**Contest robot: two-legged walker, rider's cart and key arm on a rolling base**

**Who and why**
- A college robot club is entering a contest. A two-legged walker must tow a cart with one rider, and the machine must then deliver a key to a raised keyhole.
- The machine starts on a rolling base with a gate at its front. The cart later leaves over the base's rear end.
- One machine is built a year. Students build, repair and operate it.

**Fixed by the contest**
- Rider: 60 kg, seated.
- Key: at most 0.3 kg, 385 mm tall and 22 mm thick. The stem is 30 mm wide and the ring 116 mm across. It is presented upright.
- Start box: 2,000 mm long, 1,100 mm wide, 1,400 mm high.
- Dry, level hall floor.

**Targets**
- Key's ring 2.3 m above the floor at full reach.
- Towing speed 0.4 m/s with the rider aboard.
- Follows a bend of 2 m radius.
- Step from base to floor no more than 10 mm, since the rider is aboard.
- Whole machine under 50 kg without the rider, so that four students can lift it in sections.
- Five minutes of driving per battery charge.
- The rider, or a marshal beside the walker or the cart, can cut every drive with one action.

**Cost**
- Materials and bought parts up to €3,000. Students' hours are free, but tooling is not.

**Workshop and suppliers**
- The college has welding, 3D printing, woodworking, sheet folding, lathes, mills, saws and drills. Local firms offer castings, laser cutting, moulding, gear cutting, plating and circuit boards.

**Design reasoning**

**What has to be carried, and by what**

The rider is 600 N. I budget 39 kg for the machine: base 7, cart 14, walker 15, arm 3. The whole lot is about 99 kg. At 2% rolling resistance it needs roughly 19 N to keep moving, and 47 N more to reach 0.47 m/s in one second. The hard load is on the legs. Each foot in turn carries the walker's 147 N and the cart's nose, which I estimate at 225 N, so about 370 N.

With one machine and €3,000, anything that needs a mould or a welding jig is out. The frames are aluminium tube, mostly 15 × 15 × 1 mm, sawn, drilled, lapped and bolted with M4 lock nuts. A bent bar can then be replaced between matches. The cart's main frame is 30 × 30 mm cedar, which is cheap and takes screws. Its seat beams span 946 mm between wheel posts. If one beam took the whole rider at its middle, the stress would be 600 × 946 / 4 / 4,500 = 32 MPa. Cedar breaks near 50, and two beams share the load.

The cart runs on bought 26 inch spoked wheels. Each is held on both sides, on one 10 mm steel axle. With rider, cart and arm all on the two wheels, each takes 383 N over a 78 mm span. That gives 383 × 78 / 4 / 98 = 76 MPa, and even plain structural steel yields only at 235.

**A base that is only 8 mm high**

A platform over casters would put the cart some 90 mm up, against an allowed step of 10. So I hang two 50 × 50 × 3 angle rails beside six 65 mm casters. Their flat legs lie 5 to 8 mm over the floor, and the cart's wheels stand on those. Cross tubes join the rails higher up, with an open bay behind the gate where the walker can reach the floor. Parked, its soles hang at 115 mm and pass about 20 mm over the tubes as the cart rolls off.

**Legs from one crank**

Separate joint motors are the obvious alternative. With 370 N on a foot and a 100 mm lever, a knee needs 37 N·m, and there would be six or more joints. That breaks the cost. Instead one crankshaft drives a Chebyshev lambda linkage in each leg: crank 50, ground spacing 100, rocker 125, link 125 + 125 mm. Parallelograms repeat the motion at the leg's other pivots and keep the soles level. Each step is 200 mm. The soles reach 52 mm past the walker's middle, so it can stand on one foot. Where one leg takes the nose load, the hip rails, the driven links and the bars around the left ankle have 2 mm walls. Links turn in acetal bushes on 8 mm shoulder screws.

The leg motor gives 1.6 N·m at 300 rpm. Mitre gears turn the drive, then 17:36 teeth and a 14:28 chain slow it 4.24 times. That makes 71 rpm and 6.8 N·m, say 6 after losses. Two steps a turn give 0.47 m/s, and the mean pull is 6 × 2π / 0.4 = 94 N against the 66 N above.

**Parking, steering and towing through one column**

The walker must lift clear, turn and tow. All three happen on one vertical column under the deck. The jack's screw stands 122 mm beside it. A plain sleeve 63 mm long would jam at a friction of 63 / (2 × 122) = 0.26, which dry metal can reach. I therefore pay for a ball spline. Its nut takes 118 N·m across, and the jack's 550 N peak makes 67. The Tr10 × 2 screw locks itself. Its motor gives 26 mm/s and about 400 N, against 225 for the nose.

On the base the jack stops after 115 mm, as the soles meet the floor. Off the rails, the 130 mm travel lifts the nose by 23 mm. I expect legs and deck to give 10 to 17 mm of that. The rest should keep the cart's rigid casters off the floor, so that it trails in a bend.

A worm gearmotor of 2 N·m on 17:90 teeth gives 10 N·m at the hitch. It turns the parked walker straight ahead and is left free in tow. The same unit serves as the left ankle. It turns the standing walker through 16° in one half turn of the crank. For 15 kg at a 0.25 m radius of gyration, 0.14 m from the foot's axis, that takes about 8 N·m before any drag from the hitch. Moving the cart's nose along adds to it, against 10 rated and 18 at peak.

**Reaching 2.3 m out of a 1.4 m box**

The arm's last pivot must rise about 1.3 m above the deck. A single pole of that length fits neither forward to the gate nor back to the rider. Telescopic tubes would fit, but need close sliding fits over their whole length. A scissor is mostly drilled bars. Four stages of 450 mm links open from 9° to 42.5° and grow from 282 to 1,216 mm. Bolts on the mast stop the scissor's slider there, since at 55° the ring would end 0.26 m too high.

Folded, the links stand upright on a short mast. Extended from there, the arm would run forward into the gate. So the mast first tips back 84°, and the scissor then points straight up. A rubber strap tips it with about 11 N·m against 5 from the arm's weight. An oil damper slows the fall, and a servo hook holds the mast until then.

Six rubber loops of 75 N open the scissor. They are weakest at the start: 6 × 75 × 0.45 × sin 9° = 32 N·m per radian. Lifting 1.3 kg of links and 0.6 kg at the top takes 22, and turning the key upright about 2 more. A self-locking winch pays out the cord. Pulling the arm shut is hardest near full reach, about 60 N if the rubber is linear, and the winch gives 1.5 / 0.0159 = 94. A tilt link brings the key upright at the top. Its upper pin sits 88.5 mm past the last links' middle pivot; at 60 mm the key would still lean 31°. A servo then swings the prong off its stem, which needs 0.5 N·m of the servo's 1.9.

**One-off processes**

Saw and drill make most pieces. Gussets and servo plates are flat laser-cut aluminium without bends, so a piece that is needed on both sides has one shape. Bearing blocks are milled from flat bar, with related bores cut in one set-up. Gears are hobbed, shafts turned or ground, and plywood panels routed or laser-cut. Motors, casters, chain, slewing rings and bearings are bought.

**Power and leads**

Walker and cart each have a 12.8 V, 2.2 Ah pack, a 70 A fuse and a relay. One stop loop runs through buttons on the seat, deck and walker, and holds both relays in. Its lead goes down the column's 14 mm bore and crosses the jack in a slack loop. The ankle's leads pass its leg's pivots in similar loops.

**Putting it together**

The walker is built first, from the crankshaft outward. The cart is lowered over it and bolted to the hitch. Deck gear, mast, scissor and key holder follow, and the base is pushed under from the front. The rubber goes on last, so all else is fitted beside an unloaded arm.

**Check against the brief**

- Start box: met by the machine alone. 1,793 × 988 × 1,235 mm over bolt heads, against 2,000 × 1,100 × 1,400. A rider on the 729 mm high seat rises past 1,400, so the club must ask the contest whether the box counts the rider.
- Key height: met as drawn, with nothing to spare. 687.5 + 75 + 1,216 + 329.5 = 2,308 mm on the base, 8 mm less on the floor, so the ring's middle ends at 2.30 m. But 1 mm at the slider's stop moves it 4 mm, so the stop's holes must be drilled to suit a measured trial lift.
- Key upright: met by geometry at full reach. Lifting its 0.3 kg: to be tested, since the rubber's margin is small at the start.
- Rider: seat beams and axle hold by the sums above. The legs' strength with 370 N on one foot isn't shown: bending in soles, driven links and hip rails has to be worked out. A loaded test comes first.
- 0.4 m/s: 0.47 at the motor's rated speed. To be tested with the rider.
- 2 m bend: the hitch allows 25° on its tighter side. The walker turns in steps, which use up about 3° of that, and 712 mm to the axle then makes 1.9 m. To be tested, since it depends on the casters staying clear and on the ankle's torque.
- Step: met, 8 mm.
- Mass: to be weighed. The budget is 39 kg, and a piece-by-piece estimate comes nearer 45; both are under 50, but leave out the gears' cover, the guards and whatever halts the mast. Lifting: met, since even 50 kg in one piece would be 12.5 kg for each of four students, and base, cart and walker come apart.
- Five minutes: met. The walker's three motors at their rated 20 A use 1.7 of 2.2 Ah.
- Stop: missed for the mast. Three buttons in one loop cut every motor, but they can't halt the mast's fall on its rubber strap once the hook has let go.
- Cost: not costed. Sawn tube, timber, bought wheels and a single leg motor serve it; the ball spline works against it. A priced parts list has to be set against the €3,000 before anything is ordered.

Two weak spots stay open. The legs have no brake: if they ran free after a stop, 99 × 0.47² / 2 = 11 J against 19 N would let the machine roll 0.6 m. The club must say how far it may roll, and a shorter distance needs a brake on the leg drive. The chain's slipper takes up only about 2 mm; the chain's expected wear must be compared with that, and a longer tensioner drawn if it is more.

Two more are graver, and release waits for both. Gears and chain are open, and need a fixed cover. It has to be shaped round the inner rockers, which swing 4 mm outside the hip rails. The mast comes down between the rider's knees, so the rider must sit astride and keep clear, but that is not protection enough: any stop button must also halt its fall, and guards must keep knees and hands out of its path. For the fall, a brake has to be chosen that grips when the stop loop opens, and sized for strap and arm together. For the guards, a seated rider's knees and hands have to be measured against the mast's path. The model still lacks the cover, the guards and anything that halts the mast.

design.py (build123d, millimetres) builds the pieces and their assembly, and ends with product, the parts list, where each made piece names the folder of its shop programs. Its other words: bodies: what moves as one, the first standing still; joins: how the copies of a body hold; joints: a tree, each at 0 in the pose drawn; stops: copies that meet at the end of a range; loops: pins that close a linkage; couples: gears, screws, belts and cables; followers: pushed along until they touch; rolls: how it runs on the floor; springs: their two ends; cables: drawn only; order: each copy with the way it comes from, and how far; show: about six seconds of the product at work; along: threaded on before the wire is fixed; carries: the load of its use; yearly: how many are made in a year; spec: the ratings, loads, sizes and flows of such a product; drives: what moves each axis; tools: tool points with their payload. Part 1 of 6:

FILE: design.py
"""Ray x Run, a contest robot: a rolling base with a gate, a timber cart, a two-legged walker and a scissor arm that delivers a key.

x = 0 is the gate's front face, y = 0 the middle. The frames are sawn bars, lapped and bolted. They are laid out below
in their order of assembly, and each bolt or screw marks its holes on the bars that it passes.
"""

import math
from collections import defaultdict, namedtuple

from build123d import *


# ======================================================================================================== sizes
# ---- Stock
T = 15  # frame tube
H = T / 2
LIGHT = 10  # light tube, and the thickness of links
WOOD = 30  # planed softwood
WOOD_WIDE = 40
THIN_SHEET, SHEET, PLATE = 1.52, 3.04, 4.76  # aluminium
THIN_PLY, PLY = 4, 9
PAD = 5  # rubber sheet
TUBE = {"type": "box", "w": T, "h": T, "wall": 1, "r": 0}  # extruded, with sharp corners
HEAVY_TUBE = {"type": "box", "w": T, "h": T, "wall": 1.5, "r": 0}
LINK_TUBE = {"type": "box", "w": LIGHT, "h": T, "wall": 1, "r": 0}
STOUT_TUBE, STOUT_LINK_TUBE = ({**tube, "wall": 2} for tube in (TUBE, LINK_TUBE))  # where one leg carries the cart's nose
LIGHT_TUBE = {"type": "box", "w": LIGHT, "h": LIGHT, "wall": 1, "r": 0}
FLAT_BAR = {"type": "rect", "w": LIGHT, "h": T}
POST, BACK = 20, 25
POST_TUBE = {"type": "box", "w": POST, "h": T, "wall": 1, "r": 0}
BACK_TUBE = {"type": "box", "w": BACK, "h": T, "wall": 1, "r": 0}
TIMBER = {"type": "rect", "w": WOOD, "h": WOOD}
CLEAT_TIMBER = {"type": "rect", "w": WOOD_WIDE, "h": WOOD}
CLEAR = {2: 2.2, 3: 3.2, 3.5: 3.8, 4: 4.2, 5: 5.2, 6: 6.2}  # clearance holes
PILOT = {2.9: 2.1, 3.5: 2.5, 4: 3}  # for screws in wood
PITCH = {2: 0.4, 3: 0.5, 4: 0.7, 5: 0.8, 6: 1}
PLAY = 0.1  # end play on each side of a turning link
GLUE_GAP = 0.02  # on each side, for retaining compound
LEAD_IN = 0.3  # chamfer on seats, bushes and shaft ends
PACKER_D = 8
TAP_DEPTHS = (12, 15)  # a blind thread, and the hole drilled for it
PROUD = 2  # pitches of a bolt that stand out of its lock nut

# ---- Base
RAIL_LENGTH, RAIL_LEG, RAIL_WALL = 1790, 50, 3
RAIL_Y, RAIL_Z = 365, 5  # the angle's heel
TRACK_Z = RAIL_Z + RAIL_WALL
RAIL_SCREW_Z = (22, 42)
BASE_Z = 85  # cross tubes
GATE_X = -37.5
BASE_PAIRS_X = (-860, -1260, -1645)  # pairs of cross tubes, one tube's width apart
BASE_PROP_X = -477
BASE_STRINGER_Y = 255
BASE_DIAGONAL_X = (-1020, -905)
GATE_HEIGHT, GATE_MID_Z = 820, 610
UPRIGHT_Y = 65
GATE_BOARD_WIDTH, GATE_BOARD_Z, GATE_BOARD_MARGIN = 180, (620, 790), 25
Caster = namedtuple("Caster", "d width height plate holes cheek trail")
BASE_CASTER = Caster(d=65, width=24, height=BASE_Z - H, plate=(44, 54), holes=(2 * T, 42), cheek=20, trail=15)
BASE_CASTER_Y = 297
CASTER_STEEL, CASTER_RACE, CASTER_CROWN_D = 2, 5.6, 38

# ---- Cart
WHEEL_D, TYRE_WIDTH, RIM_D, RIM_DEPTH, RIM_WIDTH = 660, 37, 598, 16, 26  # tyre 37-590
SPOKES, SPOKE_D, SPOKE_CROSSINGS, FLANGE_D, FLANGE_SPAN = 36, 2, 3, 46, 56
AXLE_X, AXLE_Z, AXLE_D, AXLE_SEAT = -1262, TRACK_Z + WHEEL_D / 2, 10, 30
AXLE_TUBE_D, AXLE_TUBE_SEAT = 20, 5
OUTER_Y, OUTER_Z, INNER_Y = 443, 375, 335  # centres of the rails
INNER_Z = OUTER_Z + WOOD
HUB_LENGTH = OUTER_Y - INNER_Y - WOOD
WHEEL_Y = (OUTER_Y + INNER_Y) / 2
STRIP_Z = OUTER_Z - WOOD / 2 - H
CART_REAR, OUTER_FRONT, INNER_FRONT, STRIP_REAR = -1630, -330, -315, -1665
STRIP_SCREW_X, STRIP_BOLT_X = (-1560, -1080, -690), (-860, -510, -385)
FRONT_CROSS_X, MID_CROSS_X, DIAGONAL_Y = -883, -1355, 55
FOOTREST_Z, FOOT_BLOCK_WIDTH, CLEAT_LENGTH, CLEAT_BOLT = 135, 160, 65, 33
WHEEL_POST_X = (AXLE_X - 37.5, AXLE_X + 37.5)
SEAT_Z, SEAT_NOSE_BOLTS = 725, (90, 270)
SEAT_BUTTON_Y = -270
TALL_POST_TOP, TOP_BAR_Z, TOP_BAR_LENGTH, TOP_BAR_SCREWS = 980, 955, 710, 5
BRACE_TOP_Z, BRACE_RUN, NOTCH_AT, NOTCH_D, NOTCH_DEPTH = 625, {"front": 262, "rear": -290}, 244, 12.7, 11
LONG_STAY_TOP_Z, LONG_STAY_RUN, BACK_STAY_TOP_Z = 908, 318, 935
OUTER_BLOCK, OUTER_BLOCK_HOLES = (60, 40, 25), 40  # along, across, high
INNER_BLOCK, INNER_STUBS, AXLE_PLATE_SCREW = (40, T, 52), (T, 0, -T), 8
TOWER_X, TOWER_TIE_Z, TOWER_BRACE_Z = (-477.5, -352.5), 320, (298, 162)
CART_CASTER = Caster(d=100, width=25, height=117, plate=(90, 58), holes=(70, 3 * T), cheek=42, trail=0)
TOWER_FOOT_Z = TRACK_Z + CART_CASTER.height

# ---- Tail: two arms on hinges behind the seat, and an elbowed stay that locks them up when it is pushed past straight
TAIL_Y, TAIL_Z, TAIL_KINK_X, TAIL_SLOPE, TAIL_LENGTH = 96, 713, -1470, 26, 188
TAIL_FOOT_X, TAIL_ELBOW, TAIL_HEAD_X, TAIL_HEEL = -1477, (-1608, 495), -1502, 36
TAIL_LAP, TAIL_END = 12, 8  # from the kink to each of its two bolts; past a pivot
TAIL_ANGLE, TAIL_HINGE, TAIL_STOP, TAIL_SCREWS = {"type": "angle", "w": 40, "h": 40, "wall": 3}, 16, 34, (15, 30)
TAIL_PIN_D, TAIL_PINS, TAIL_SHOE = 6, {"hinge": 20, "foot": 45, "riser": 50}, (18, 40)
TAIL_HORN, TAIL_PAD, TAIL_CLEAT_AT, TAIL_PEG_AT, TAIL_STRAP_Y, TAIL_STRAP = 40, (30, 6), 66, 145, 30, 20

# ---- Deck
DECK_POST_X = (-845, -325)
DECK_Z = 642.5  # lower cross tubes; side tubes and upper cross tubes lie in layers of one tube
MAST_X = -555
DECK_CROSS_X = (-830, -800, MAST_X - T, MAST_X + T, -340)
DECK_RIB_X = (-510, -480)
STRINGER_Y, SHELF_STRINGER_Y = 45, 120
DECK_TOP = DECK_Z + 2 * T + H
ANCHOR_X, WINCH_X = -765, -715
ARM_REST_X = (-385, GATE_X - 2 * T - H - PLY - PAD)  # its pad meets the gate's board
DECK_TIE_X, DECK_TIE_HEAD, DECK_TIE_TIP, DECK_TIE_WIDTH = -700, (-338, 581), (-296, 510), 7.6
DECK_SHELF_X, DECK_SHELF_BOLTS, DECK_SHELF_RISE = (-765, -590), (8, 95), 30

# ---- Walker. It is parked a quarter turn to the left, with its soles clear of the base. It steps toward +y; e runs along its pivots, from its middle
WALKER_X, PARKED = -550, 115
JACK_TRAVEL = PARKED + 15  # to the floor, and on by what legs and deck give under the cart's nose

# ---- Legs: Chebyshev's lambda linkage, which parallelograms repeat at a leg's front end and on its outer side
CRANK = 50
LINK_BASE, ROCKER = 2 * CRANK, 2.5 * CRANK
STRIDE = 4 * CRANK  # on the floor; in the air a leg swings 18 further each way, and lifts 45
PIVOT_Y, PIVOT_Z = 95, 240
CRANK_Y = LINK_BASE - PIVOT_Y
PIN_D, PIN_PLAY, PINS = 8, 0.03, {"hip": 20, "ground": 35, "knee": 50, "top": 55, "cap": 70}  # shoulder screws ISO 7379
SHOULDER = {6: (5, 9.5, 10, 4.5), 8: (6, 11, 13, 5.5)}  # by the shoulder's diameter: thread, its length, head, its height
PIN_THREAD, PIN_WASHER = SHOULDER[PIN_D][0], 1.6
BUSH_D, BUSH_FLANGE_D, BUSH_FLANGE, BUSH_PRESS = 10, 14, 2.4, 0.08  # the bore closes by the press
BUSHES = {piece: width + 2 * BUSH_FLANGE for piece, width in (("Link bush", T), ("Bow bush", LIGHT), ("Cap bush", 2 * T))}  # their lengths
GAP = BUSH_FLANGE + PLAY  # between two links
HIP_HALF = 39  # to the faces of the crank blocks
LINK_E = {-1: HIP_HALF + PIN_WASHER + 2 * GAP + T + H, 1: 216.5}  # a leg's inner and outer raked links
ROCKER_OFF, BOW_OFF, LUG_OFF, POST_OFF = T + GAP, -H - GAP - LIGHT / 2, -H - GAP - POST / 2, -T - GAP - POST  # outward from them
LINK_END, BOW_OVER = 9, {-1: 110, 1: 12}
RAKE_LENGTH, RAKE_BACK_AT, RAKE_BOLT_AT = {-1: 160, 1: 143}, 15, 25  # these and the next: up from the knee
RAKE_TIES, RAKE_STUB_AT = {-1: (135.5,), 1: (45, 135.5)}, 43
RAKE_STUB, RAKE_STUB_BOLTS = 45, (0, 20, 38)  # toward the link's back
HORN_OUTLINE = ((33, -H), (135, -H), (135, 32), (112, 40), (68, 74), (21, 104), (11, 91), (42, 64), (53, 45), (33, 45))  # up the link, and toward its back
POST_OVER, LEG_BRACE_TOP = 15, 75  # over and under the top pivots
TREAD, TREAD_SIDE, TREAD_HOLE, SOLE_LENGTH, SOLE_Y = 5, 2, 9, 260, 205
SOLE_Z, SOLE_END = PARKED + TREAD + H, LINK_E[1] + LUG_OFF + T - 3.5

# ---- Hip: a spine between two A-frames
FRAME_Y, LONG_BAR_Z, TOP_Z, TOP_HALF = 255, PIVOT_Z + T, 467, 50
DIAGONAL_E, HIP_PACKER_E = (33, 232), 22.5
CROSS_BAR_E = LINK_E[1] + ROCKER_OFF + GAP + T
HIP_RAIL_E, HIP_POST_E, BEAM_E = HIP_HALF - H, HIP_HALF - T - H, HIP_HALF + LIGHT / 2
HIP_BEAM_Z = TOP_Z + T
HIP_TOP = HIP_BEAM_Z + H
SPINE_BRACE_Y, SPINE_BRACE_RISE = (205, 55), 2
BLOCK_END, BLOCK_HEIGHT, BLOCK_BOLT_Y, BLOCK_WINDOWS = 10, 35, 75, ((-73, -20), (20, 63))
HIP_RAIL_Z = PIVOT_Z - BLOCK_HEIGHT / 2 - H
MOTOR_Y, BOX_HALF, BOX_BOLTS, BOX_TOP, BOX_PLATE_BOLTS = 122, 40, 30, 542, 15
RISER_E, RISER_Y, RISER_SCREW_Y, RISER_Z = H + LIGHT / 2, (22, 190), (29, MOTOR_Y + 13), HIP_TOP + 1.5 * LIGHT
MOTOR_RAIL_E, MOTOR_Z = H + LIGHT + SHEET + H, BOX_TOP + SHEET

# ---- Leg drive: upright motor, mitre pair, pinion and toothed wheel, chain
LEG_MOTOR_D, LEG_MOTOR_LENGTH, LEG_MOTOR_PCD, LEG_MOTOR_PILOT, LEG_MOTOR_SHAFT, SHAFT_D, SHAFT_FLAT = 37, 82, 28, 16, 20, 8, 7
COUPLING_D, COUPLING_LENGTH, COUPLING_Z = 25, 28, MOTOR_Z - LEG_MOTOR_SHAFT - 0.5
MITRE_MODULE, MITRE_TEETH, MITRE_FACE, MITRE_BACK, MITRE_NECK, HUB_D, CROSS_PIN_D, CROSS_PIN_AT = 2, 20, 9, 35, 4.5, 20, 3, 26.5
MITRE_SPACER_D = 12
GEAR_Z = HIP_TOP - MITRE_BACK
DRIVE_SHAFT_Z = (GEAR_Z + 14, COUPLING_Z - 0.5)
SPUR_MODULE, SPUR_TEETH, PINION_TEETH, SPUR_WIDTH, SPUR_HUB, BACKLASH = 2.5, 36, 17, 9, 10, 0.15
SPUR_E, SPUR_Y = 1 - HIP_HALF, -MOTOR_Y - SPUR_MODULE * (SPUR_TEETH + PINION_TEETH) / 2
SPUR_HUB_D, SPUR_HOLES, SPUR_HOLE_D, SPUR_HOLE_R = 26, 6, 20, 26
GEAR_PLATE_END, GEAR_PLATE_BOLT = 26, 20  # past the toothed wheel's shaft
STEADY_HALF, STEADY_BOLTS, RETAINER_R = 22, 16, 14.5
CHAIN_PITCH, CHAIN_PLATE, ROLLER_D, SPROCKETS = 6.35, 5.8, 3.3, {"Large sprocket": 28, "Small sprocket": 14}  # roller chain No. 25
SPROCKET_HUB_D, SPROCKET_HUB, SPROCKET_KEY = 22, 13, -8
SLIPPER_D, SLIPPER_THROW = 25, 8
CRANKSHAFT_D, BEARING_D, BEARING_WIDTH, BEARING_SHOULDER = 12, 28, 8, 24  # ball bearing 6001
SMALL_BEARING_D, SMALL_BEARING_WIDTH, SMALL_BEARING_SHOULDER = 22, 7, 19  # ball bearing 608
SEAT_PRESS = 0.02  # N7; the shafts are j6 in the inner rings
KEY, KEY_LENGTH, KEYWAY_LENGTH, KEY_IN_SHAFT, KEY_IN_HUB = 4, 8, 13, 2.5, 1.8  # parallel key DIN 6885 B
END_KEYWAY = 2 * (KEYWAY_LENGTH - 1.5)  # about the shaft's end
HUB_KEYWAY = KEY + 0.05  # D10
CRANK_FACE = T + GAP  # off the crank block
CRANK_HUB_D, CRANK_EYE_D, CRANK_SPACER_D = 28, 16, 16
CRANKSHAFT_LENGTH, GEAR_SHAFT_LENGTH = 2 * (HIP_HALF + CRANK_FACE), 2 * (HIP_HALF + LIGHT)

# ---- Two yaw units, in the hitch and in the left ankle, and the jack between hitch and hip
YAW_MODULE, YAW_TEETH, YAW_WIDTH, YAW_BORE, YAW_SHAFT = 1, 90, 8, 30, 25
YAW_CENTRES = YAW_MODULE * (YAW_TEETH + PINION_TEETH) / 2
RING_D, RING_SPLIT_D, RING_BORE, RING_HEIGHT, RING_PCD = 90, 62, 36, 12, 75
STEER_RANGE, ANKLE_RANGE = 25, 8  # each way from straight ahead
HITCH_Z, HITCH_BOLT_Y = DECK_Z - H - PLATE, 62  # under its plate
ANKLE_Z, ANKLE_BOLT_Y = SOLE_Z + 2 * T + H + YAW_WIDTH + RING_HEIGHT, 40
COLUMN, COLUMN_BORE, COLUMN_PIN_D, COLUMN_BOSS = 20, 14, 6, 32  # hollow ball spline shaft, size 20
GUIDE_D, GUIDE_LENGTH, GUIDE_FLANGE_D, GUIDE_FLANGE, GUIDE_PCD, GUIDE_SINK = 35, 63, 58, 9, 45, 5.4  # its flanged nut
GUIDE_HALF, GUIDE_BOLT_Y = 35, 25
GUIDE_TOP, COLUMN_TOP = HIP_TOP - GUIDE_FLANGE + GUIDE_LENGTH, HITCH_Z - RING_HEIGHT - YAW_WIDTH
HEAD_FLANGE, HEAD_PIN_Z = 8, GUIDE_TOP + 30
ARM_TOP, ARM_HEIGHT, ARM_WIDTH, ARM_WAIST = HIP_TOP - GUIDE_FLANGE - JACK_TRAVEL, 20, 22, 10
LEAD_D, LEAD_PITCH, LEAD_TAIL, LEAD_NUT_D, LEAD_NUT_FLANGE, LEAD_NUT_SCREWS = 10, 2, 6, 16, 4, 13  # Tr10 x 2
JACK_SPACER = {"type": "tube", "d": 12, "wall": 1.5}
PARK_SENSOR_Y = -13

# ---- Arm. In the mast's frame a points forward and b up the mast, from its hinge
MAST_Z, MAST_LEAN, MAST_TILT = DECK_TOP + H, 6, 84
MAST_A, MAST_TOP, MAST_SILL, MAST_BOLTS = 41, 545, 60, (12, 32)
SCISSOR_A, SCISSOR_LINK, SCISSOR_SHUT, SCISSOR_OPEN, STAGES = 75, 450, 9, 42.5, 4  # open, it holds the key's ring 2.3 m over the floor
STAGE = SCISSOR_LINK * math.sin(math.radians(SCISSOR_SHUT))
STACK = SCISSOR_LINK * math.cos(math.radians(SCISSOR_SHUT))
SLIDER_TRAVEL = STACK - SCISSOR_LINK * math.cos(math.radians(SCISSOR_OPEN))
SCISSOR_RANGE = 2 * (SCISSOR_OPEN - SCISSOR_SHUT)  # between an inner and an outer link
REACH = STAGES * (SCISSOR_LINK * math.sin(math.radians(SCISSOR_OPEN)) - STAGE)
STUB = 110  # of the last outer link, past its middle pivot
LIGHTENING_D, LIGHTENING_PITCH = 8, 15
ROD_D, SPACER_D, SPACER_LENGTH = 5, 10, 84
SPACER_TUBE = {"type": "tube", "d": SPACER_D, "wall": 2}
SLEEVE_D, SLEEVE_BORE, SLEEVE_FLANGE, SLEEVE_PLAY = 7, 5.1, 1, 0.06
SLEEVE_LENGTH = SLEEVE_FLANGE + LIGHT + 2 * PLAY
INNER_LINK_Y = SPACER_LENGTH / 2 + LIGHT / 2
SLEEVE_Y = SPACER_LENGTH / 2 + LIGHT
OUTER_LINK_Y = SLEEVE_Y + SLEEVE_FLANGE + PLAY + LIGHT / 2
FOOT_Y = SLEEVE_Y + SLEEVE_LENGTH
MAST_Y = FOOT_Y + SHEET + H
SLIDER_HEIGHT, SLIDER_TUBES, SLIDER_PLAY = 25, (22, 60), 0.4
SLIDER_RELIEF, SLIDER_RELIEF_AT = 6.5, 5.9
LOOP_Y, LOOP_D = (-25, 25), 7
DRUM_D, DRUM_FLANGE_D, DRUM_FLANGE, DRUM_HUB_D, DRUM_HUB, DRUM_HEIGHT = 30, 42, 2, 20, 8, 24
WINCH_GEARBOX, WINCH_LENGTH, WINCH_HOLES = (-28, 30), 87, (40, 28)
CATCH_X, CATCH_BARB, CATCH_TOP, CATCH_SWING, CATCH_BAND_Z = DECK_CROSS_X[1] + T, 8, 132, 7, 705
HOOK_PLAY = 0.8  # under the barbs of the catches and the bill of the mast latch
DAMPER_D, DAMPER_BARREL, DAMPER_ROD_D, DAMPER_ROD, DAMPER_EYE_D, DAMPER_EYE = 15, 150, 6, 140, 14, 9.8
DAMPER_B, DAMPER_PIN_D, DAMPER_PINS, DAMPER_WASHERS = 44, 6, (10, 30), 3
LATCH_PIVOT, LATCH_LENGTH, LATCH_TAIL, LATCH_LIFT = (112, 38), 202, 18, 28
LATCH_POST, LATCH_POST_TOP, LATCH_POST_BOLTS, LATCH_BOLTS, STUB_BOLTS = 22.5, 120, (22, 76), (88, 100), (15, 29)  # ahead of the first outer link; up it
LATCH_BAND_AT, LATCH_BAND_D, LATCH_BAND_OFF, LATCH_BAND_ROD = 28, 6, 8, 50
CLAW_BOLTS, LATCH_WASHERS = (12, 23), 2
LATCH_STOP_R, LATCH_STOP_ANGLE, LATCH_STOP_HOLE = 12, 15, 10
FAIRLEAD_AT, FAIRLEAD_LENGTH, FAIRLEAD_ANGLE, FAIRLEAD_BOLTS = (4, 34), 66, 46, (4, 18)
WIRE_D, WIRE_BEND, WIRE_THREAD, ARM_HOOK_AT, LINK_HOOK_AT = 3, 6, 28, 68, 13
WIRE_HOOKS = {"Arm hook": ((-14, 0), (104, 0), (95, 24), (75, 39), (61, 28)), "Link hook": ((-14, 0), (18, 0), (36, 13), (42, 26), (35, 38))}  # their corners
CORD, CORD_HOLE, CORD_HOLE_AT = 1.8, 3, 5
HOOK_LENGTH, HOOK_SWING, LATCH_PLATE_BOLTS, LATCH_PLATE_OFF = 45, 30, (-46, 26), 25.5
SERVO, SERVO_HOLES, SERVO_OFFSET, HORN_FACE, HORN_HOLES = (40, 20), (48, 10), 10, 17, (14, 24)  # standard size servo
HOLDER_LENGTH, HOLDER_BOLTS = 55, (19, 46)
TILT_LEVER, TILT_CRANK, TILT_ANGLE = 88.5, 42, 84  # the holder turns 114.5 against the last inner links, and so stands upright at full reach
HOME_SWITCH_AT = 40  # up the first outer link
KEY_AT, PRONG_AT, PRONG_LENGTH, PRONG_LEAN, PRONG_CLAMP_AT = 32.5, (79, -9), 285, 3, 165
PRONG_PADS = {"Prong heel pad": (36, 56), "Prong pad": (115, 145)}  # up the key's stem
PAD_SQUEEZE = 1  # 0.5 N m at the servo
KEY_HEIGHT, KEY_RING_D, KEY_EYE_D, KEY_STEM, KEY_CORE, KEY_CHEEK, KEY_ROUND = 385, 116, 48, 30, 4, 9, 6
FLOOR_AT, CRADLE_HEIGHT, CRADLE_STEP, CRADLE_WALL, CRADLE_CLIP = 25, 66, 50, 5, (30, 20, 44)  # the clip: up, high, and how far forward
STRAP_D, STRAP_HOOK, STRAP_KNOTS = 11, 45, (0.54, 0.46)
STRAP_TAILS = ((((-90, 58), (-180, 95)), ((-100, -45), (-200, -92))), (((48, 6), (95, 18)), ((-2, -75), (-3, -150))))  # bow and tip, from each knot

# ---- Electrics
CONTROL_BOARD, BRIDGE_BOARD, BOARD, BOARD_MARGIN, STANDOFF, STANDOFF_D = (100, 76), (48, 70), 1.6, 4.5, 10, 7
BATTERY = (138, 46, 25)
PANEL, PANEL_Z, PANEL_CORNER, PANEL_BOLT_E, PANEL_BOLT_Z, HIP_WIRE_Z = (158, 340), 205, 56, 150, 356, 385
DECK_BATTERY_Y, TIE_WIDTH, TIE_THICKNESS, TIE_TAIL = 120, 5, 1.2, 128
STRAP_SPAN, BATTERY_STRAP = 60, 20
BUNDLE, BUNDLE_TIE = 6.5, 3.6  # room for leads under a cable tie, and its width
CABLE_TIES = {LIGHT: "Brace cable tie", T: "Cable tie", POST: "Post cable tie"}  # by the tube's width
LINK_TIES_AT, ROCKER_TIES_AT, RAIL_TIE_AT = (60, 110), {-1: 85, 1: 25}, 30  # hold the ankle's leads: so far from the knee, and from the ground pivot
TOP_LOOP, KNEE_LOOP, GROUND_LOOP = 35, 26, 21  # their slack loops stand so far off the three pivots
STEEL_CLIP_REACH, STEEL_CLIP_WIDTH, STEEL_CLIP_LUG, STEEL_CLIP_EYE, STEEL_CLIP_BORE = 9, 8, 1, 5, 2.7  # holds the hitch lead
LEAD_LOOP = ((36, -128, 615), (86, -175, 560), (98, -245, 535), (110, -290, 475), (75, -290, 400), (34, -272, 385))  # the leg motor's leads hang round the rear A-frame
PANEL_BUSH, PANEL_NUT = 16, 4  # M16 x 1
MICROSWITCH, MICROSWITCH_HOLES, PLUNGER, SWITCH_TRAVEL = (20, 10, 6.5), 9.5, 2, 0.8  # subminiature; it changes over within 0.5
HIP_PARTS = {"Stop button": (78, 72), "Main switch": (124, 46), "Cable hole": (84, 38), "Relay": (66, 0), "Fuse holder": (108, -4), "Control fuse holder": (110, 74),
             "Loop socket": (112, 94), "Hip fuse block": (138, -72), "Battery": (91, -91)}
HIP_BOARDS = (("Control board", 54, 130), ("Bridge board", 28, -130), ("Bridge board", 28, -54), ("Bridge board", 28, 22))
DECK_PARTS = {"Stop button": (20, 32), "Main switch": (20, 72), "Cable hole": (57, 52), "Relay": (6, 108), "Fuse holder": (6, 138), "Control fuse holder": (6, 158),
              "Loop socket": (6, 180), "Deck fuse block": (57, 142), "Servo regulator": (108, 186)}
CABLE_HOLE = 24
DECK_BOARDS = (("Control board", 122, 55), ("Bridge board", 97, 135), ("Bridge board", 148, 135))
BRIDGE_SOCKETS = {"supply": (-6, 29), "motor": (18.8, 0), "signal": (0, -30.5)}
CONTROL_SOCKETS = {"supply": (-30, 31), "encoder": (-12, 31), "sensor 1": (3, 31), "sensor 2": (16, 31), "sensor 3": (29, 31), "servo 1": (-34.5, -31),
                   "servo 2": (-23, -31), "bridge 1": (-7.5, -31), "bridge 2": (11.5, -31), "bridge 3": (30.5, -31), "servo supply": (-44, 4)}
XT60_PITCH = 7.2
LUGGED = {"Relay": (28, 26, 25), "Fuse holder": (30, 14, 22), "Control fuse holder": (30, 14, 22), "Loop socket": (28, 12, 18),
          "Servo regulator": (40, 20, 12)}  # each is held by one screw
FUSE_BLOCK, FUSE_BLOCK_SCREWS, FUSE_WAYS = (24, 70, 26), 82, (-12, 0, 12)
SEAT_CLIPS_X, SEAT_CLIP_Z, CLIP_REACH = (-950, -1150), 600, 7

# ======================================================================================================== laying out
X, Y, Z = Vector(1, 0, 0), Vector(0, 1, 0), Vector(0, 0, 1)
SIDES, LEGS, ENDS, FLANKS = {-1: "right", 1: "left"}, {1: "right", -1: "left"}, {-1: "rear", 1: "front"}, {-1: "inner", 1: "outer"}
SCREW_LENGTHS = (6, 8, 10, 12, 16, 20, 25, 30, 35, 40, 45, 50, 55, 60, 65, 70, 80, 90, 100)
PAN_LONGEST = {2: 20, 3: 35, 4: 40, 5: 40}
NUT_HEIGHT = {2: 1.6, 3: 4, 4: 5, 5: 6.2, 6: 7}
WASHER = {4: (4.3, 9, 0.8), 5: (5.3, 10, 1), 6: (6.4, 12, PIN_WASHER)}
Cut = namedtuple("Cut", "section length mitres")
Bore = namedtuple("Bore", "at along d depth sink tap ream")

PLACES = defaultdict(list)  # piece: where its copies stand
CUTS = {}  # sawn piece: its section, length and mitres
BORES = defaultdict(set)  # sawn piece: its holes
BODIES, JOINS, NAMED = {"base": []}, [], {}
ORDER = []
bench = {"body": "cart", "steps": ORDER}


class Copy:
    """One copy of a piece. slab: two corners of the part of it that bolts pass through."""

    def __init__(self, piece, place, slab):
        PLACES[piece].append(place)
        self.piece, self.name, self.frame, self.slab = piece, f"{piece}-{len(PLACES[piece])}", Plane(place), slab

    def at(self, x=0, y=0, z=0):
        return self.frame.from_local_coords((x, y, z))

    def local(self, point, way):
        start = self.frame.to_local_coords(point)
        return start, self.frame.to_local_coords(point + way) - start

    def span(self, point, way):
        """Where the line from point along way enters and leaves the slab."""
        walls = [sorted(((low - p) / w, (high - p) / w)) for p, w, low, high in zip(*self.local(point, way), *self.slab) if abs(w) > 1e-6]
        return max(wall[0] for wall in walls), min(wall[1] for wall in walls)


def on(body):
    bench["body"] = body


def aside(group):
    """What follows is built on the bench, until fit_group()."""
    ORDER.append({"group": group, "steps": []})
    bench["steps"] = ORDER[-1]["steps"]


def fit_group(way, travel=0):
    """It comes from way, or along a list of moves."""
    moves = {"path": [list(move) for move in way]} if isinstance(way, list) else {"from": list(way), "travel": travel}
    ORDER.append({"put": ["@" + ORDER[-1]["group"]], **moves})
    bench["steps"] = ORDER


def put(piece, place, way=None, travel=30, slab=None, body=None):
    """Adds a copy. It comes from way, or along a list of moves; is "wound" or "tied" in place; or, with no way, comes with the copy before."""
    copy = Copy(piece, place, slab)
    BODIES.setdefault(body or bench["body"], []).append(copy.name)
    if way is None:
        bench["steps"][-1]["put"].append(copy.name)
    elif isinstance(way, str):
        bench["steps"].append({"put": [copy.name], "in_place": way})
    elif isinstance(way, list):
        bench["steps"].append({"put": [copy.name], "path": [list(move) for move in way]})
    else:
        bench["steps"].append({"put": [copy.name], "from": list(way), "travel": travel})
    return copy


def join(first, second, how):
    JOINS.append([first.name, second.name, how])


def facing(point, z_dir, x_dir=None):
    return Plane(origin=point, x_dir=x_dir, z_dir=z_dir).location


def slope(angle):
    """A direction in the side view, counted from forward toward up."""
    return Vector(math.cos(math.radians(angle)), 0, math.sin(math.radians(angle)))


def across(point, y):
    return Vector(point.X, y, point.Z)


def plate(piece, point, inner_y, s, way, angle=0, thickness=SHEET, travel=20):
    """A flat piece that stands in the side view, on side s, with its inner face at inner_y."""
    place = facing(across(point, s * inner_y + (thickness if s > 0 else 0)), -Y, slope(angle))
    return flat(piece, place, way, thickness, travel)


def flat(piece, place, way, thickness=SHEET, travel=20):
    return put(piece, place, way, travel, ((-1e4, -1e4, 0), (1e4, 1e4, thickness)))


def bar(piece, start, end, way, section=TUBE, over=0, up=None, mitres=(0, 0), travel=30):
    """A sawn bar along the line from start to end, longer by over at both ends."""
    start, end = Vector(start), Vector(end)
    run = (end - start).normalized()
    CUTS[piece] = Cut(section, round((end - start).length + 2 * over, 2), mitres)
    w, h = section.get("w", section.get("d")) / 2, section.get("h", section.get("d")) / 2
    extra = 4 * w if any(mitres) else 0
    place = facing(start - run * over, up or (Z if abs(run.Y) > 0.1 else run.cross(Y)), run)
    return put(piece, place, way, travel, ((-extra, -w, -h), (CUTS[piece].length + extra, w, h)))


def along_x(piece, ends, y, z, way, section=TUBE, **more):
    return bar(piece, (min(ends), y, z), (max(ends), y, z), way, section, **more)


def along_y(piece, x, ends, z, way, section=TUBE, **more):
    """ends: two values of y, or one for a bar that is centred."""
    first, last = ends if isinstance(ends, tuple) else (-ends, ends)
    return bar(piece, (x, first, z), (x, last, z), way, section, **more)


def along_z(piece, x, y, ends, way, section=TUBE, **more):
    return bar(piece, (x, y, min(ends)), (x, y, max(ends)), way, section, **more)


def stay(piece, top, foot, way):
    """A timber in the side view, mitred upright at its top and level at its foot."""
    top, foot = Vector(top), Vector(foot)
    lean = math.degrees(math.atan2(foot.X - top.X, top.Z - foot.Z))
    return bar(piece, top, foot, way, TIMBER, up=-Y, mitres=(round(lean - math.copysign(90, lean), 2), round(lean, 2)))


def drill(copy, point, way, d, depth=None, sink=0, tap=0, ream=0, mitre_at=None):
    """Marks a hole on a sawn piece, on the line through point along way: through, or so deep past point. It may start on a mitre."""
    if copy.piece in CUTS:
        enters, leaves = copy.span(point, way)
        if mitre_at and any(CUTS[copy.piece].mitres):
            enters = mitre_at
        if not (depth or sink) and tuple(round(v, 3) for v in copy.local(point, way)[1]) < (0, 0, 0):
            return drill(copy, point, -way, d, tap=tap, ream=ream)
        at, along = (tuple(round(v, 4) + 0.0 for v in vector) for vector in copy.local(point + way * enters, way))
        BORES[copy.piece].add(Bore(at, along, d, round(min(depth or leaves, leaves) - enters, 2), sink, tap, ream))


def crossing(stack):
    """Where the centre lines of the first two bars that aren't parallel cross."""
    bars = [copy.frame for copy in stack if copy.piece in CUTS]
    a, b = bars[0], next(frame for frame in bars if frame.x_dir.cross(bars[0].x_dir).length > 0.01)
    normal = a.x_dir.cross(b.x_dir)
    return a.origin + a.x_dir * ((b.origin - a.origin).cross(b.x_dir).dot(normal) / normal.dot(normal))


def seat(stack, head, at):
    """The point on the first copy of a stack where a screw's head bears, and the stack's thickness."""
    point = crossing(stack) if at is None else Vector(at)
    top, bottom = stack[0].span(point, head)[1], stack[-1].span(point, head)[0]
    return point + head * top, top - bottom


def machine_screw(point, head, d, length, kind=None):
    kind = kind or ("Pan screw" if length <= PAN_LONGEST[d] else "Cap screw")
    return put(f"{kind} M{d}x{length}", facing(point, head), head, length + 2)


def nut(point, way, d, room=2):
    return put(f"Lock nut M{d}" if d > 2 else "Nut M2", facing(point, way), way, NUT_HEIGHT[d] + room)


def washer(point, way, d, travel=10):
    put(f"Washer M{d}", facing(point, way), way, travel)
    return point + way * WASHER[d][2]


def bolt(*stack, head, at=None, d=4, sunk=False, spare=0, washed=False, nut_from=None, kind=None, inside=False):
    """A screw and lock nut through a stack of copies, listed from the head, which points along head. On timber it has two washers.

    On a tube it is drawn up snug only: it carries in shear, and the nut's insert keeps it there. In a narrow gap the nut is slipped in first, from nut_from.
    inside: its head passes the first tube's near wall, and bears on the far one.
    """
    point, grip = seat(stack, head, at)
    if inside:
        tube = CUTS[stack[0].piece].section
        drill(stack[0], point, -head, CLEAR[2 * d], depth=tube["w"] / 2)
        point, grip = point - head * (tube["w"] - tube["wall"]), grip - tube["w"] + tube["wall"]
    for copy in stack:
        drill(copy, point, -head, CLEAR[d], sink=2.24 * d if sunk and copy is stack[0] else 0)
    far, taken = point - head * grip, grip + NUT_HEIGHT[d] + (2 * WASHER[d][2] if washed else 0)
    length = next(size for size in SCREW_LENGTHS if size >= round(taken + PROUD * PITCH[d] + spare, 3))
    if nut_from:
        put(f"Lock nut M{d}", facing(far, -head), nut_from, 40)
    screw = machine_screw(washer(point, head, d) if washed else point, head, d, length, "Countersunk screw" if sunk else kind)
    if not nut_from:
        nut(washer(far, -head, d, length - grip) if washed else far, -head, d, length - taken + 1)
    return screw


def timber_bolt(*stack, head, at=None):
    """In the joints that carry the rider."""
    bolt(*stack, head=head, at=at, d=5, washed=True)


def tapped(*stack, head, at=None, length, d=4, washed=False):
    """A screw through a stack into a tapped hole in its last copy. Like all set and shoulder screws, it gets thread locker."""
    point = Vector(at) + head * stack[0].span(Vector(at), head)[1] if at is not None else seat(stack, head, None)[0]
    for copy in stack[:-1]:
        drill(copy, point, -head, CLEAR[d])
    drill(stack[-1], point, -head, d, tap=d)
    return machine_screw(washer(point, head, d) if washed else point, head, d, length)


def wood_screw(*stack, head, at=None, length, pan=False):
    """A countersunk or pan head screw through a stack into a pilot hole in the timber at its end."""
    point, d = seat(stack, head, at)[0], 3.5 if pan else 4
    for copy in stack[:-1]:
        drill(copy, point, -head, CLEAR[d], sink=2 * d if copy is stack[0] and not pan else 0)
    drill(stack[-1], point, -head, PILOT[d], depth=length - 1, mitre_at=stack[-2].span(point, -head)[1])
    put(f"{'Tapping' if pan else 'Wood'} screw {d}x{length}", facing(point, head), head, length + 2)


def set_screw(point, way, length, *further):
    """An M4 set screw whose tip bears at point. further: the rest of its way in."""
    return put(f"Set screw M4x{length}", facing(point + way * length, way), [way * (length + 4), *further] if further else way, length + 4)


def cable_tie(tube, point, side):
    """Round a tube at point on its axis. Gives the middle of the bundle that it holds on that side."""
    depth = CUTS[tube.piece].section["w"]
    join(put(CABLE_TIES[depth], facing(point, tube.frame.x_dir, side), "tied"), tube, "tie")
    return point + side * (depth + BUNDLE) / 2


def packer(point, way, comes):
    """It stands on the face at point."""
    return put("Packer", facing(point, way), comes, 20)


def cable_clip(timber, point, way, along):
    """Screwed on the face at point. Gives the middle of its eye, which lies along along."""
    clip = put("Cable clip", facing(point, way, along.cross(way)), way, 10)
    drill(timber, point, -way, PILOT[3.5], depth=9)
    put("Tapping screw 3.5x9.5", facing(point + way * 2, way), way, 12)
    return clip.at(CLIP_REACH, 0, 3)


def steel_clip(point, way):
    """On the face at point, under a screw that follows; its eye lies toward the walker's left. The eyes are listed in the hitch lead's order."""
    clip = flat("Steel clip", facing(point, way, -X), way, STEEL_CLIP_LUG, 10)
    NAMED.setdefault("hitch lead clips", []).append(clip.at(STEEL_CLIP_REACH, 0, STEEL_CLIP_EYE / 2))
    return clip


def limit_switch(name, mount, point, way, plunger, pressed=True):
    """Bolted on the face of mount that looks along way; when it is pressed, its plunger's tip is at point."""
    place = facing(point - plunger * (MICROSWITCH[1] / 2 + PLUNGER - SWITCH_TRAVEL), way, plunger.cross(way))
    NAMED[name] = switch = put("Limit switch", place, way, 10, ((-99, -99, 0), (99, 99, MICROSWITCH[2])))
    tip = put("Switch plunger", place * Pos(0, -SWITCH_TRAVEL * pressed), body=name)
    NAMED[name, "plunger"] = tip.name, {"name": name, "type": "slide", "on": bench["body"], "moves": name, "at": point, "axis": -plunger,
                                        "range": [-SWITCH_TRAVEL, 0] if pressed else [0, SWITCH_TRAVEL]}
    for k in (-1, 1):
        bolt(switch, mount, head=way, at=switch.at(k * MICROSWITCH_HOLES / 2, -2), d=2)


def switch_holes(tip, angle):
    """In a plate, for a limit switch whose plunger points along angle and is pressed back to tip."""
    return [Vector(tip) + Vector(SWITCH_TRAVEL - MICROSWITCH[1] / 2 - PLUNGER - 2, k * MICROSWITCH_HOLES / 2).rotate(Axis.Z, angle) for k in (-1, 1)]


def caster(name, size, point, tubes, body):
    """A caster under two tubes; its plate's middle is at point. One with trail swivels."""
    mount = put(f"{name} {'plate' if size.trail else 'fork'}", Pos(point), -Z, slab=((-99, -99, -CASTER_STEEL), (99, 99, 0)))
    if size.trail:
        put(f"{name} fork", Pos(point), body=f"{body} swivel")
    centre = point - Vector(size.trail, 0, size.height - size.d / 2)
    wheel = put(f"{name} wheel", facing(centre, Y, X), body=body)
    if size is CART_CASTER:
        wheel = put(f"{name} tread", facing(centre, Y, X), body=body)
    for i in (-1, 1):
        for j in (-1, 1):
            hole = point + Vector(i * size.holes[0] / 2, j * size.holes[1] / 2)
            bolt(mount, min(tubes, key=lambda tube: abs(tube.local(hole, Z)[0].Y)), head=-Z, at=hole)
    NAMED[body] = (centre, wheel.name)

# ---- The cart's timber frame
def lay_cart():
    on("cart")
    half, seat_beam_z = WOOD / 2, SEAT_Z - WOOD / 2
    rail_face, post_y = OUTER_Y + half, OUTER_Y + WOOD
    tall_x, inner_post_x = WHEEL_POST_X[1] + WOOD, WHEEL_POST_X[1] - WOOD
    rear_cross, front_cross = (along_y(name, x, OUTER_Y - half, OUTER_Z, Z, TIMBER)
                               for name, x in (("Rear cross timber", CART_REAR + half), ("Front cross timber", FRONT_CROSS_X)))
    mid_cross = along_y("Mid cross timber", MID_CROSS_X, INNER_Y - half, INNER_Z, Z, TIMBER)
    outer, inner, foot_posts, wheel_posts, inner_posts = {}, {}, [], {}, {}
    for s, side in SIDES.items():
        outer[s] = along_x(f"Outer rail {side}", (CART_REAR, OUTER_FRONT), s * OUTER_Y, OUTER_Z, Y * s, TIMBER)
        inner[s] = along_x(f"Inner rail {side}", (CART_REAR, INNER_FRONT), s * INNER_Y, INNER_Z, Z, TIMBER)
        for cross in (rear_cross, front_cross):
            for dz in (-6, 6):
                wood_screw(outer[s], cross, head=Y * s, at=(cross.at().X, 0, OUTER_Z + dz), length=70)
            wood_screw(inner[s], cross, head=Z, length=55)
        wood_screw(inner[s], mid_cross, head=Y * s, length=70)
        butt = Vector(FRONT_CROSS_X - half, s * DIAGONAL_Y, OUTER_Z)
        diagonal = bar("Diagonal timber", butt, butt + Vector(-1, s) * (INNER_Y + half - DIAGONAL_Y), -Z, TIMBER, up=Z * s, mitres=(-45, 45), travel=40)
        wood_screw(front_cross, diagonal, head=X, at=butt + Y * s * H, length=55)
        timber_bolt(inner[s], diagonal, head=Z)
        stubs = lay_axle_mount(s, inner[s])
        if s < 0:
            along_y("Axle tube", AXLE_X, INNER_Y + AXLE_TUBE_SEAT, AXLE_Z, Y, {"type": "tube", "d": AXLE_TUBE_D, "wall": 1})
        foot_posts.append(along_z("Foot post", FRONT_CROSS_X - WOOD, s * (OUTER_Y - WOOD), (FOOTREST_Z - half, INNER_Z + half), -X, TIMBER))
        timber_bolt(foot_posts[-1], front_cross, head=-X)
        for x, end in zip(WHEEL_POST_X, ("Rear", "Front")):
            wheel_posts[s, x] = along_z(f"{end} wheel post {side}", x, s * post_y, (STRIP_Z - H, SEAT_Z - WOOD), Y * s, TIMBER)
            timber_bolt(wheel_posts[s, x], outer[s], head=Y * s)
        inner_posts[s] = along_z(f"Inner post {side}", inner_post_x, s * (INNER_Y - WOOD), (INNER_Z - half, SEAT_Z), Z, TIMBER)
        timber_bolt(inner_posts[s], inner[s], head=-Y * s, at=(AXLE_X + 3, 0, INNER_Z))
        tie = flat("Axle plate", facing((inner_post_x + half, s * (INNER_Y - WOOD), INNER_Z - half), X, Y), X)
        bolt(tie, *stubs, head=X, at=tie.at(0, -H))
        wood_screw(tie, inner_posts[s], head=X, at=tie.at(0, WOOD - AXLE_PLATE_SCREW), length=16, pan=True)
    footrest = along_y("Footrest", FRONT_CROSS_X - 2 * WOOD, OUTER_Y - half, FOOTREST_Z, -X, TIMBER)
    for s, post in zip(SIDES, foot_posts):
        wood_screw(footrest, post, head=-X, length=55)
        end = Vector(footrest.at().X, s * (OUTER_Y - half), FOOTREST_Z + half + WOOD_WIDE / 2)
        cleat = bar("Footrest cleat", end, end - Y * s * CLEAT_LENGTH, Z, CLEAT_TIMBER, up=X * s, mitres=(0, 45))
        timber_bolt(cleat, post, head=-X)
        timber_bolt(cleat, footrest, head=Z, at=cleat.at(CLEAT_BOLT))
    block = along_y("Footrest block", FRONT_CROSS_X - WOOD, FOOT_BLOCK_WIDTH / 2, FOOTREST_Z, X, TIMBER)
    for s in SIDES:
        wood_screw(block, footrest, head=X, at=(0, s * (FOOT_BLOCK_WIDTH / 2 - WOOD), FOOTREST_Z), length=55)

    def seat_beam(end, x):
        beam = along_y(f"{end} seat beam", x, rail_face + WOOD, seat_beam_z, Z, TIMBER)
        for s in SIDES:
            wood_screw(beam, wheel_posts[s, x], head=Z, at=(x, s * post_y, 0), length=70)
        return beam

    beams, tall = {"Front": seat_beam("Front", WHEEL_POST_X[1])}, {}
    nose = along_y("Seat nose", tall_x - H, INNER_Y - half, SEAT_Z - H, X)
    for s in SIDES:
        for y in SEAT_NOSE_BOLTS:
            bolt(nose, beams["Front"], head=X, at=(0, s * y, SEAT_Z - H), washed=True)
        timber_bolt(beams["Front"], inner_posts[s], head=X, at=(0, s * (INNER_Y - WOOD), SEAT_Z - T - WASHER[5][1] / 2 - 0.5))
    beams["Rear"] = seat_beam("Rear", WHEEL_POST_X[0])
    for s, side in SIDES.items():
        tall[s] = along_z("Tall post", tall_x, s * INNER_Y, (SEAT_Z - WOOD, TALL_POST_TOP), X, TIMBER)
        wood_screw(tall[s], beams["Front"], head=X, length=55)
        for (end, run), x in zip(BRACE_RUN.items(), WHEEL_POST_X[::-1]):
            face, y = x + math.copysign(half, run), s * (rail_face + half)
            brace = stay(f"{end.title()} brace {side}", (face, y, BRACE_TOP_Z), (face + run, y, OUTER_Z - half), Y * s)
            wood_screw(brace, outer[s], head=Y * s, length=55)
            wood_screw(brace, wheel_posts[s, x], head=brace.frame.y_dir * math.copysign(1, run), at=brace.at(4), length=45)
        y = s * INNER_Y
        long_stay = stay("Long stay", (tall_x + half, y, LONG_STAY_TOP_Z), (tall_x + half + LONG_STAY_RUN, y, INNER_Z + half), Y * s)
        wood_screw(long_stay, tall[s], head=long_stay.frame.y_dir, at=long_stay.at(4), length=45)
        wood_screw(inner[s], long_stay, head=-Z, at=(FRONT_CROSS_X + half + 5, y, 0), length=50)
        back_stay = stay("Back stay", (tall_x - half, y, BACK_STAY_TOP_Z), (WHEEL_POST_X[0], y, SEAT_Z), Y * s)
        wood_screw(back_stay, tall[s], head=-back_stay.frame.y_dir, at=back_stay.at(10), length=45)
        wood_screw(beams["Rear"], back_stay, head=-Z, at=(WHEEL_POST_X[0] + 3, y, SEAT_Z), length=55)
    top_bar = along_y("Top bar", tall_x + WOOD, TOP_BAR_LENGTH / 2, TOP_BAR_Z, X, TIMBER)
    seat_board = flat("Seat", Pos(WHEEL_POST_X[0] - half, 0, SEAT_Z), Z, THIN_PLY)
    for s in SIDES:
        for k in (-1, 1):
            wood_screw(top_bar, tall[s], head=X, at=(0, s * (INNER_Y - k * TOP_BAR_SCREWS), TOP_BAR_Z + k * TOP_BAR_SCREWS), length=55)
        edge = along_x("Seat edge", (WHEEL_POST_X[0] - half, tall_x), s * (INNER_Y - half - LIGHT / 2), SEAT_Z + THIN_PLY + LIGHT / 2, Z, LIGHT_TUBE)
        for beam in beams.values():
            wood_screw(edge, seat_board, beam, head=Z, length=38, pan=True)
    NAMED["seat button"] = put("Stop button", Pos(AXLE_X, SEAT_BUTTON_Y, SEAT_Z + THIN_PLY), Z, 35)
    put("Panel nut", facing((AXLE_X, SEAT_BUTTON_Y, SEAT_Z), -Z), -Z, 2 * WOOD)
    NAMED["seat clips"] = [*(cable_clip(inner[-1], Vector(x, half - INNER_Y, INNER_Z), Y, -X) for x in SEAT_CLIPS_X),
                           cable_clip(inner_posts[-1], Vector(inner_post_x + half, WOOD - INNER_Y, SEAT_CLIP_Z), X, Z)]
    lay_tail(beams["Rear"], mid_cross, rear_cross)
    for s in SIDES:
        lay_cart_side(s, outer[s], inner[s])
    lay_wheels(outer)
    lay_deck(inner)


TAIL_PIVOTS = {"hinge": Vector(WHEEL_POST_X[0] - WOOD / 2 - TAIL_HINGE, 0, TAIL_Z), "foot": Vector(TAIL_FOOT_X, 0, INNER_Z + WOOD / 2 + H),
               "elbow": Vector(TAIL_ELBOW[0], 0, TAIL_ELBOW[1]), "head": Vector(TAIL_HEAD_X, 0, TAIL_Z)}
TAIL_RUN, TAIL_UP = slope(180 - TAIL_SLOPE), slope(90 - TAIL_SLOPE)


def on_tail(along, up=0, y=0):
    """A point on a tail arm, from its kink."""
    return Vector(TAIL_KINK_X, y, TAIL_Z) + TAIL_RUN * along + TAIL_UP * up


def tail_pin(kind, point, head, links, washers):
    """A shoulder screw whose shoulder ends at point, where its nut sits. washers: how far from there each one begins."""
    for link in links:
        drill(link, point, Y, TAIL_PIN_D + PLAY)
    for along in washers:
        put(f"Washer M{TAIL_PIN_D}", facing(point + head * along, head), -X if kind == "riser" else Z, 20)
    shoulder_screw(point, head, bench["body"], TAIL_PINS[kind], TAIL_PIN_D)
    nut(point, -head, SHOULDER[TAIL_PIN_D][0], 5)


def lay_tail(beam, mid_cross, rear_cross):
    """Folded, the arms lie on two stops. Raised, they are the rider's back rest, and their weight keeps the stay past straight."""
    hinge, foot, elbow, head = TAIL_PIVOTS.values()
    shim, face, wall = WASHER[TAIL_PIN_D][2], hinge.X + TAIL_HINGE, TAIL_ANGLE["wall"]
    stay_y, heel_y, roots, arms, brackets = -WOOD / 2 - shim - PLAY - H, TAIL_Y - T - H - 2 * PLAY - shim, {}, {}, {}
    timber = along_x("Tail timber", (CART_REAR, MID_CROSS_X - WOOD / 2), 0, INNER_Z, Z, TIMBER)
    wood_screw(timber, rear_cross, head=Z, length=55)
    wood_screw(mid_cross, timber, head=X, length=70)
    shoe = along_x("Tail shoe", (foot.X - LIGHT, foot.X + TAIL_SHOE[1] + H), (BACK - WOOD) / 2, foot.Z, Z, BACK_TUBE)
    for x in TAIL_SHOE:
        wood_screw(shoe, timber, head=Z, at=(foot.X + x, 0, 0), length=38, pan=True)
    for s, side in SIDES.items():
        piece = f"Tail bracket {side}"
        CUTS[piece] = Cut(TAIL_ANGLE, WOOD, (0, 0))
        brackets[s] = bracket = put(piece, facing((face, s * heel_y, SEAT_Z + (s - 1) * WOOD / 2), -X, -Z * s), -X, slab=((0, 0, 0), (WOOD, TAIL_ANGLE["w"], wall)))
        for y in TAIL_SCREWS:
            wood_screw(bracket, beam, head=-X, at=bracket.at(WOOD / 2, y), length=25, pan=True)
        bracket.slab = ((0, 0, 0), (WOOD, wall, TAIL_ANGLE["h"]))
        point = Vector(face - TAIL_STOP, s * heel_y, TAIL_Z - H - PACKER_D / 2)
        NAMED["tail stop"] = packer(point, Y * s, -X)
        NAMED["tail stop"].slab = ((-99, -99, 0), (99, 99, T))
        bolt(NAMED["tail stop"], bracket, head=Y * s, at=point)

    on("tail")
    for s in SIDES:
        roots[s] = along_x("Tail root", (TAIL_KINK_X - TAIL_LAP - H, hinge.X + TAIL_END), s * (TAIL_Y - T), TAIL_Z, Z)
        arms[s] = bar(f"Tail arm {SIDES[s]}", on_tail(-TAIL_LAP - H, y=s * TAIL_Y), on_tail(TAIL_LENGTH, y=s * TAIL_Y), Y * s)
        for k in (-1, 1):
            bolt(arms[s], roots[s], head=Y * s, at=on_tail(0) + (TAIL_RUN - X).normalized() * k * TAIL_LAP)
        horn = bar("Tail horn", *(on_tail(TAIL_LENGTH - LIGHT / 2, k * TAIL_HORN / 2, s * (TAIL_Y - H - LIGHT / 2)) for k in (-1, 1)), -Y * s, LIGHT_TUBE)
        bolt(arms[s], horn, head=Y * s, d=3)
    join(put("Tail pad", facing(on_tail(TAIL_LENGTH, y=horn.at().Y + LIGHT), -Y, TAIL_RUN), TAIL_RUN), horn, "glue")
    cleat = bar("Tail cleat", *(on_tail(TAIL_CLEAT_AT, H + LIGHT / 2, k * T - TAIL_Y) for k in (-1, 1)), TAIL_UP, LIGHT_TUBE, up=TAIL_UP)
    peg = bar("Tail peg", *(on_tail(TAIL_PEG_AT, -H - LIGHT / 2, y) for y in (TAIL_STRAP_Y - TAIL_STRAP, TAIL_Y + H)), -TAIL_UP, LIGHT_TUBE, up=TAIL_UP)
    bolt(cleat, arms[-1], head=TAIL_UP, d=3)
    bolt(arms[1], peg, head=TAIL_UP, d=3)
    cross = along_y("Tail tube", TAIL_KINK_X, TAIL_Y - H, TAIL_Z + T, Z)
    lug = along_x("Tail lug", (head.X - TAIL_END, TAIL_KINK_X + H), stay_y, TAIL_Z, -Z)
    for tube in (*roots.values(), lug):
        bolt(cross, tube, head=Z)
    strap = put("Tail strap", facing((0, TAIL_STRAP_Y, 0), -Y, X), "tied")
    for held in (cross, peg):
        join(strap, held, "tie")
    on("cart")
    for s in SIDES:
        tail_pin("hinge", across(hinge, s * (heel_y - wall)), Y * s, (brackets[s], roots[s]), [wall])

    on("tail strut")
    strut = bar("Tail strut", across(foot + (foot - elbow).normalized() * TAIL_END, stay_y), across(elbow + (elbow - foot).normalized() * TAIL_HEEL, stay_y), -Y)
    on("cart")
    tail_pin("foot", across(foot, BACK - WOOD / 2), -Y, (shoe, strut), [BACK, *(TAIL_PINS["foot"] - k * shim for k in (2, 1))])
    on("tail riser")
    half, run = H + PLAY + shim + T, (head - elbow).normalized()
    risers = [bar("Tail riser", *(across(point, stay_y + k * (half - H)) for point in (elbow, head)), Y * k, POST_TUBE, over=TAIL_END, up=Y, travel=20) for k in (-1, 1)]
    front = Y.cross(run)
    spot = elbow + run * TAIL_HEEL + front * (POST / 2 + H)
    stop = bar("Tail stop", across(spot, stay_y - half), across(spot, stay_y + half), front, up=front)
    for riser in risers:
        bolt(stop, riser, head=front)
    for point, link in ((elbow, strut), (head, lug)):
        tail_pin("riser", across(point, stay_y + half), -Y, (*risers, link), [T, 2 * half - T - shim, 2 * half])
    on("cart")


def tail_range():
    """Of the elbow: until it is straight, and on until the strut's heel meets the stop."""
    _, foot, elbow, head = TAIL_PIVOTS.values()
    return 180 - (foot - elbow).get_angle(head - elbow) + math.degrees(math.asin(POST / 2 / math.hypot(TAIL_HEEL, H)) - math.atan2(H, TAIL_HEEL))


def lay_cart_side(s, outer, inner):
    """Strips under the rails, and the caster tower."""
    strips = [along_x("Outer strip", (STRIP_REAR, OUTER_FRONT), s * (OUTER_Y + k * H), STRIP_Z, -Z) for k in (1, -1)]
    under = [along_x("Inner strip", (FRONT_CROSS_X + WOOD / 2, INNER_FRONT), s * (INNER_Y + k * H), STRIP_Z + WOOD, -Z) for k in (1, -1)]
    NAMED["strips", s], NAMED["under", s] = strips, under
    for x in STRIP_BOLT_X:
        bolt(*strips, head=Y * s, at=(x, 0, STRIP_Z))
    for x in STRIP_SCREW_X:
        for strip in strips:
            wood_screw(strip, outer, head=-Z, at=(x, strip.at().Y, 0), length=38, pan=True)
    for strip in under:
        wood_screw(strip, inner, head=-Z, at=(STRIP_SCREW_X[-1], strip.at().Y, 0), length=38, pan=True)
    for k in (-1, 1):
        stub = along_y("Cross stub", FRONT_CROSS_X + k * H, (s * (OUTER_Y + T), s * (INNER_Y + T)), STRIP_Z - T, -Z)
        wood_screw(stub, strips[k > 0], outer, head=-Z, length=50, pan=True)

    posts = {}
    for x, end in zip(TOWER_X, (-1, 1)):
        arms = [along_y("Tower arm", x + end * k * T, (s * (OUTER_Y + T), s * INNER_Y), STRIP_Z - T, -Z, HEAVY_TUBE) for k in (1, -1)]
        for arm in arms[end > 0:]:  # the foremost is too near the timber's end for screws
            for strip in strips:
                wood_screw(arm, strip, outer, head=-Z, length=50, pan=True)
        riser = along_z("Tower riser", x, s * (INNER_Y + T + H), (STRIP_Z - T - H, INNER_Z - WOOD / 2), -Z)
        bolt(riser, *under, head=Y * s)
        posts[x] = [along_z(f"Tower {ENDS[end]} post", x, s * (WHEEL_Y + k * H), (TOWER_FOOT_Z, STRIP_Z - H), -Z, HEAVY_TUBE) for k in (1, -1)]
        for upright in (riser, *posts[x]):
            bolt(arms[0], upright, arms[1], head=X * end)
    ends = (TOWER_X[0] - T - H, TOWER_X[1] + T + H)
    ties = {z: [along_x(name, ends, s * (WHEEL_Y + k * (T + H)), z, Y * s * k, travel=12) for k in (1, -1)]
            for name, z in (("Tower tie", TOWER_TIE_Z), ("Tower foot", TOWER_FOOT_Z + H))}
    corners = ((TOWER_X[0], TOWER_TIE_Z), (TOWER_X[1], TOWER_FOOT_Z + H))
    brace = bar("Tower brace", *((x, s * (WHEEL_Y + 2 * T + LIGHT / 2), z) for x, z in corners), Y * s, LIGHT_TUBE, over=7, travel=15)
    inner_brace = bar("Tower inner brace", *((x, s * (WHEEL_Y - T - LIGHT / 2), z) for x, z in zip(TOWER_X, TOWER_BRACE_Z)), -Y * s, LIGHT_TUBE, over=7, travel=15)
    for x, way, brace_z in zip(TOWER_X, (-X, X), TOWER_BRACE_Z):
        for z, (out, inside) in ties.items():
            bolt(*[brace] * ((x, z) in corners), out, *posts[x], inside, head=Y * s, at=(x, 0, z))
        bolt(inner_brace, *posts[x][::-1], head=-Y * s, at=(x, 0, brace_z))
        clip = along_y("Tower clip", x + way.X * T, (s * (WHEEL_Y + 2 * T), s * (WHEEL_Y - 2 * T)), TOWER_FOOT_Z + T + H, way)
        bolt(clip, posts[x][0], head=way)
    caster("Cart caster", CART_CASTER, Vector(sum(TOWER_X) / 2, s * WHEEL_Y, TOWER_FOOT_Z), ties[TOWER_FOOT_Z + H], f"cart caster {SIDES[s]}")


def lay_axle_mount(s, inner):
    """Three stubs under the inner rail and its post, and under them the block that holds the axle. Gives the stubs."""
    stubs = [along_y("Axle stub" if dx else "Axle mid stub", AXLE_X + dx, (s * (INNER_Y + WOOD / 2), s * (INNER_Y - 1.5 * WOOD)), INNER_Z - WOOD / 2 - H, -X, travel=120)
             for dx in INNER_STUBS]
    block = put("Inner axle block", facing((AXLE_X, s * INNER_Y, AXLE_Z), Z, X * s), Y * s)
    for stub in stubs[::2]:
        tapped(inner, stub, block, head=Z, at=(stub.at().X, s * (INNER_Y + H), 0), length=55, washed=True)
    return stubs


def lay_wheels(outer):
    axle_point = Vector(AXLE_X, 0, AXLE_Z)
    for s, side in SIDES.items():
        centre = across(axle_point, s * WHEEL_Y)
        put("Hub sleeve", facing(centre, Y, X), [Vector(-38, 0, -130), -Z * 320])
        put("Spoked wheel", facing(centre, Y, X), body=f"cart wheel {side}")
        NAMED[f"cart wheel {side}"] = (centre, put("Tyre", facing(centre, Y, X), body=f"cart wheel {side}").name)
    along_y("Axle", AXLE_X, OUTER_Y - WOOD / 2 + AXLE_SEAT - 0.5, AXLE_Z, -Y, {"type": "round", "d": AXLE_D}, travel=950)
    for s in SIDES:
        block = put("Outer axle block", facing(across(axle_point, s * (OUTER_Y - WOOD / 2)), Z, X * s), Y * s, 70)
        for k in (-1, 1):
            for strip in NAMED["strips", s]:
                tapped(outer[s], strip, block, head=Z, at=(AXLE_X + k * OUTER_BLOCK_HOLES / 2, strip.at().Y, 0), length=55, washed=True)
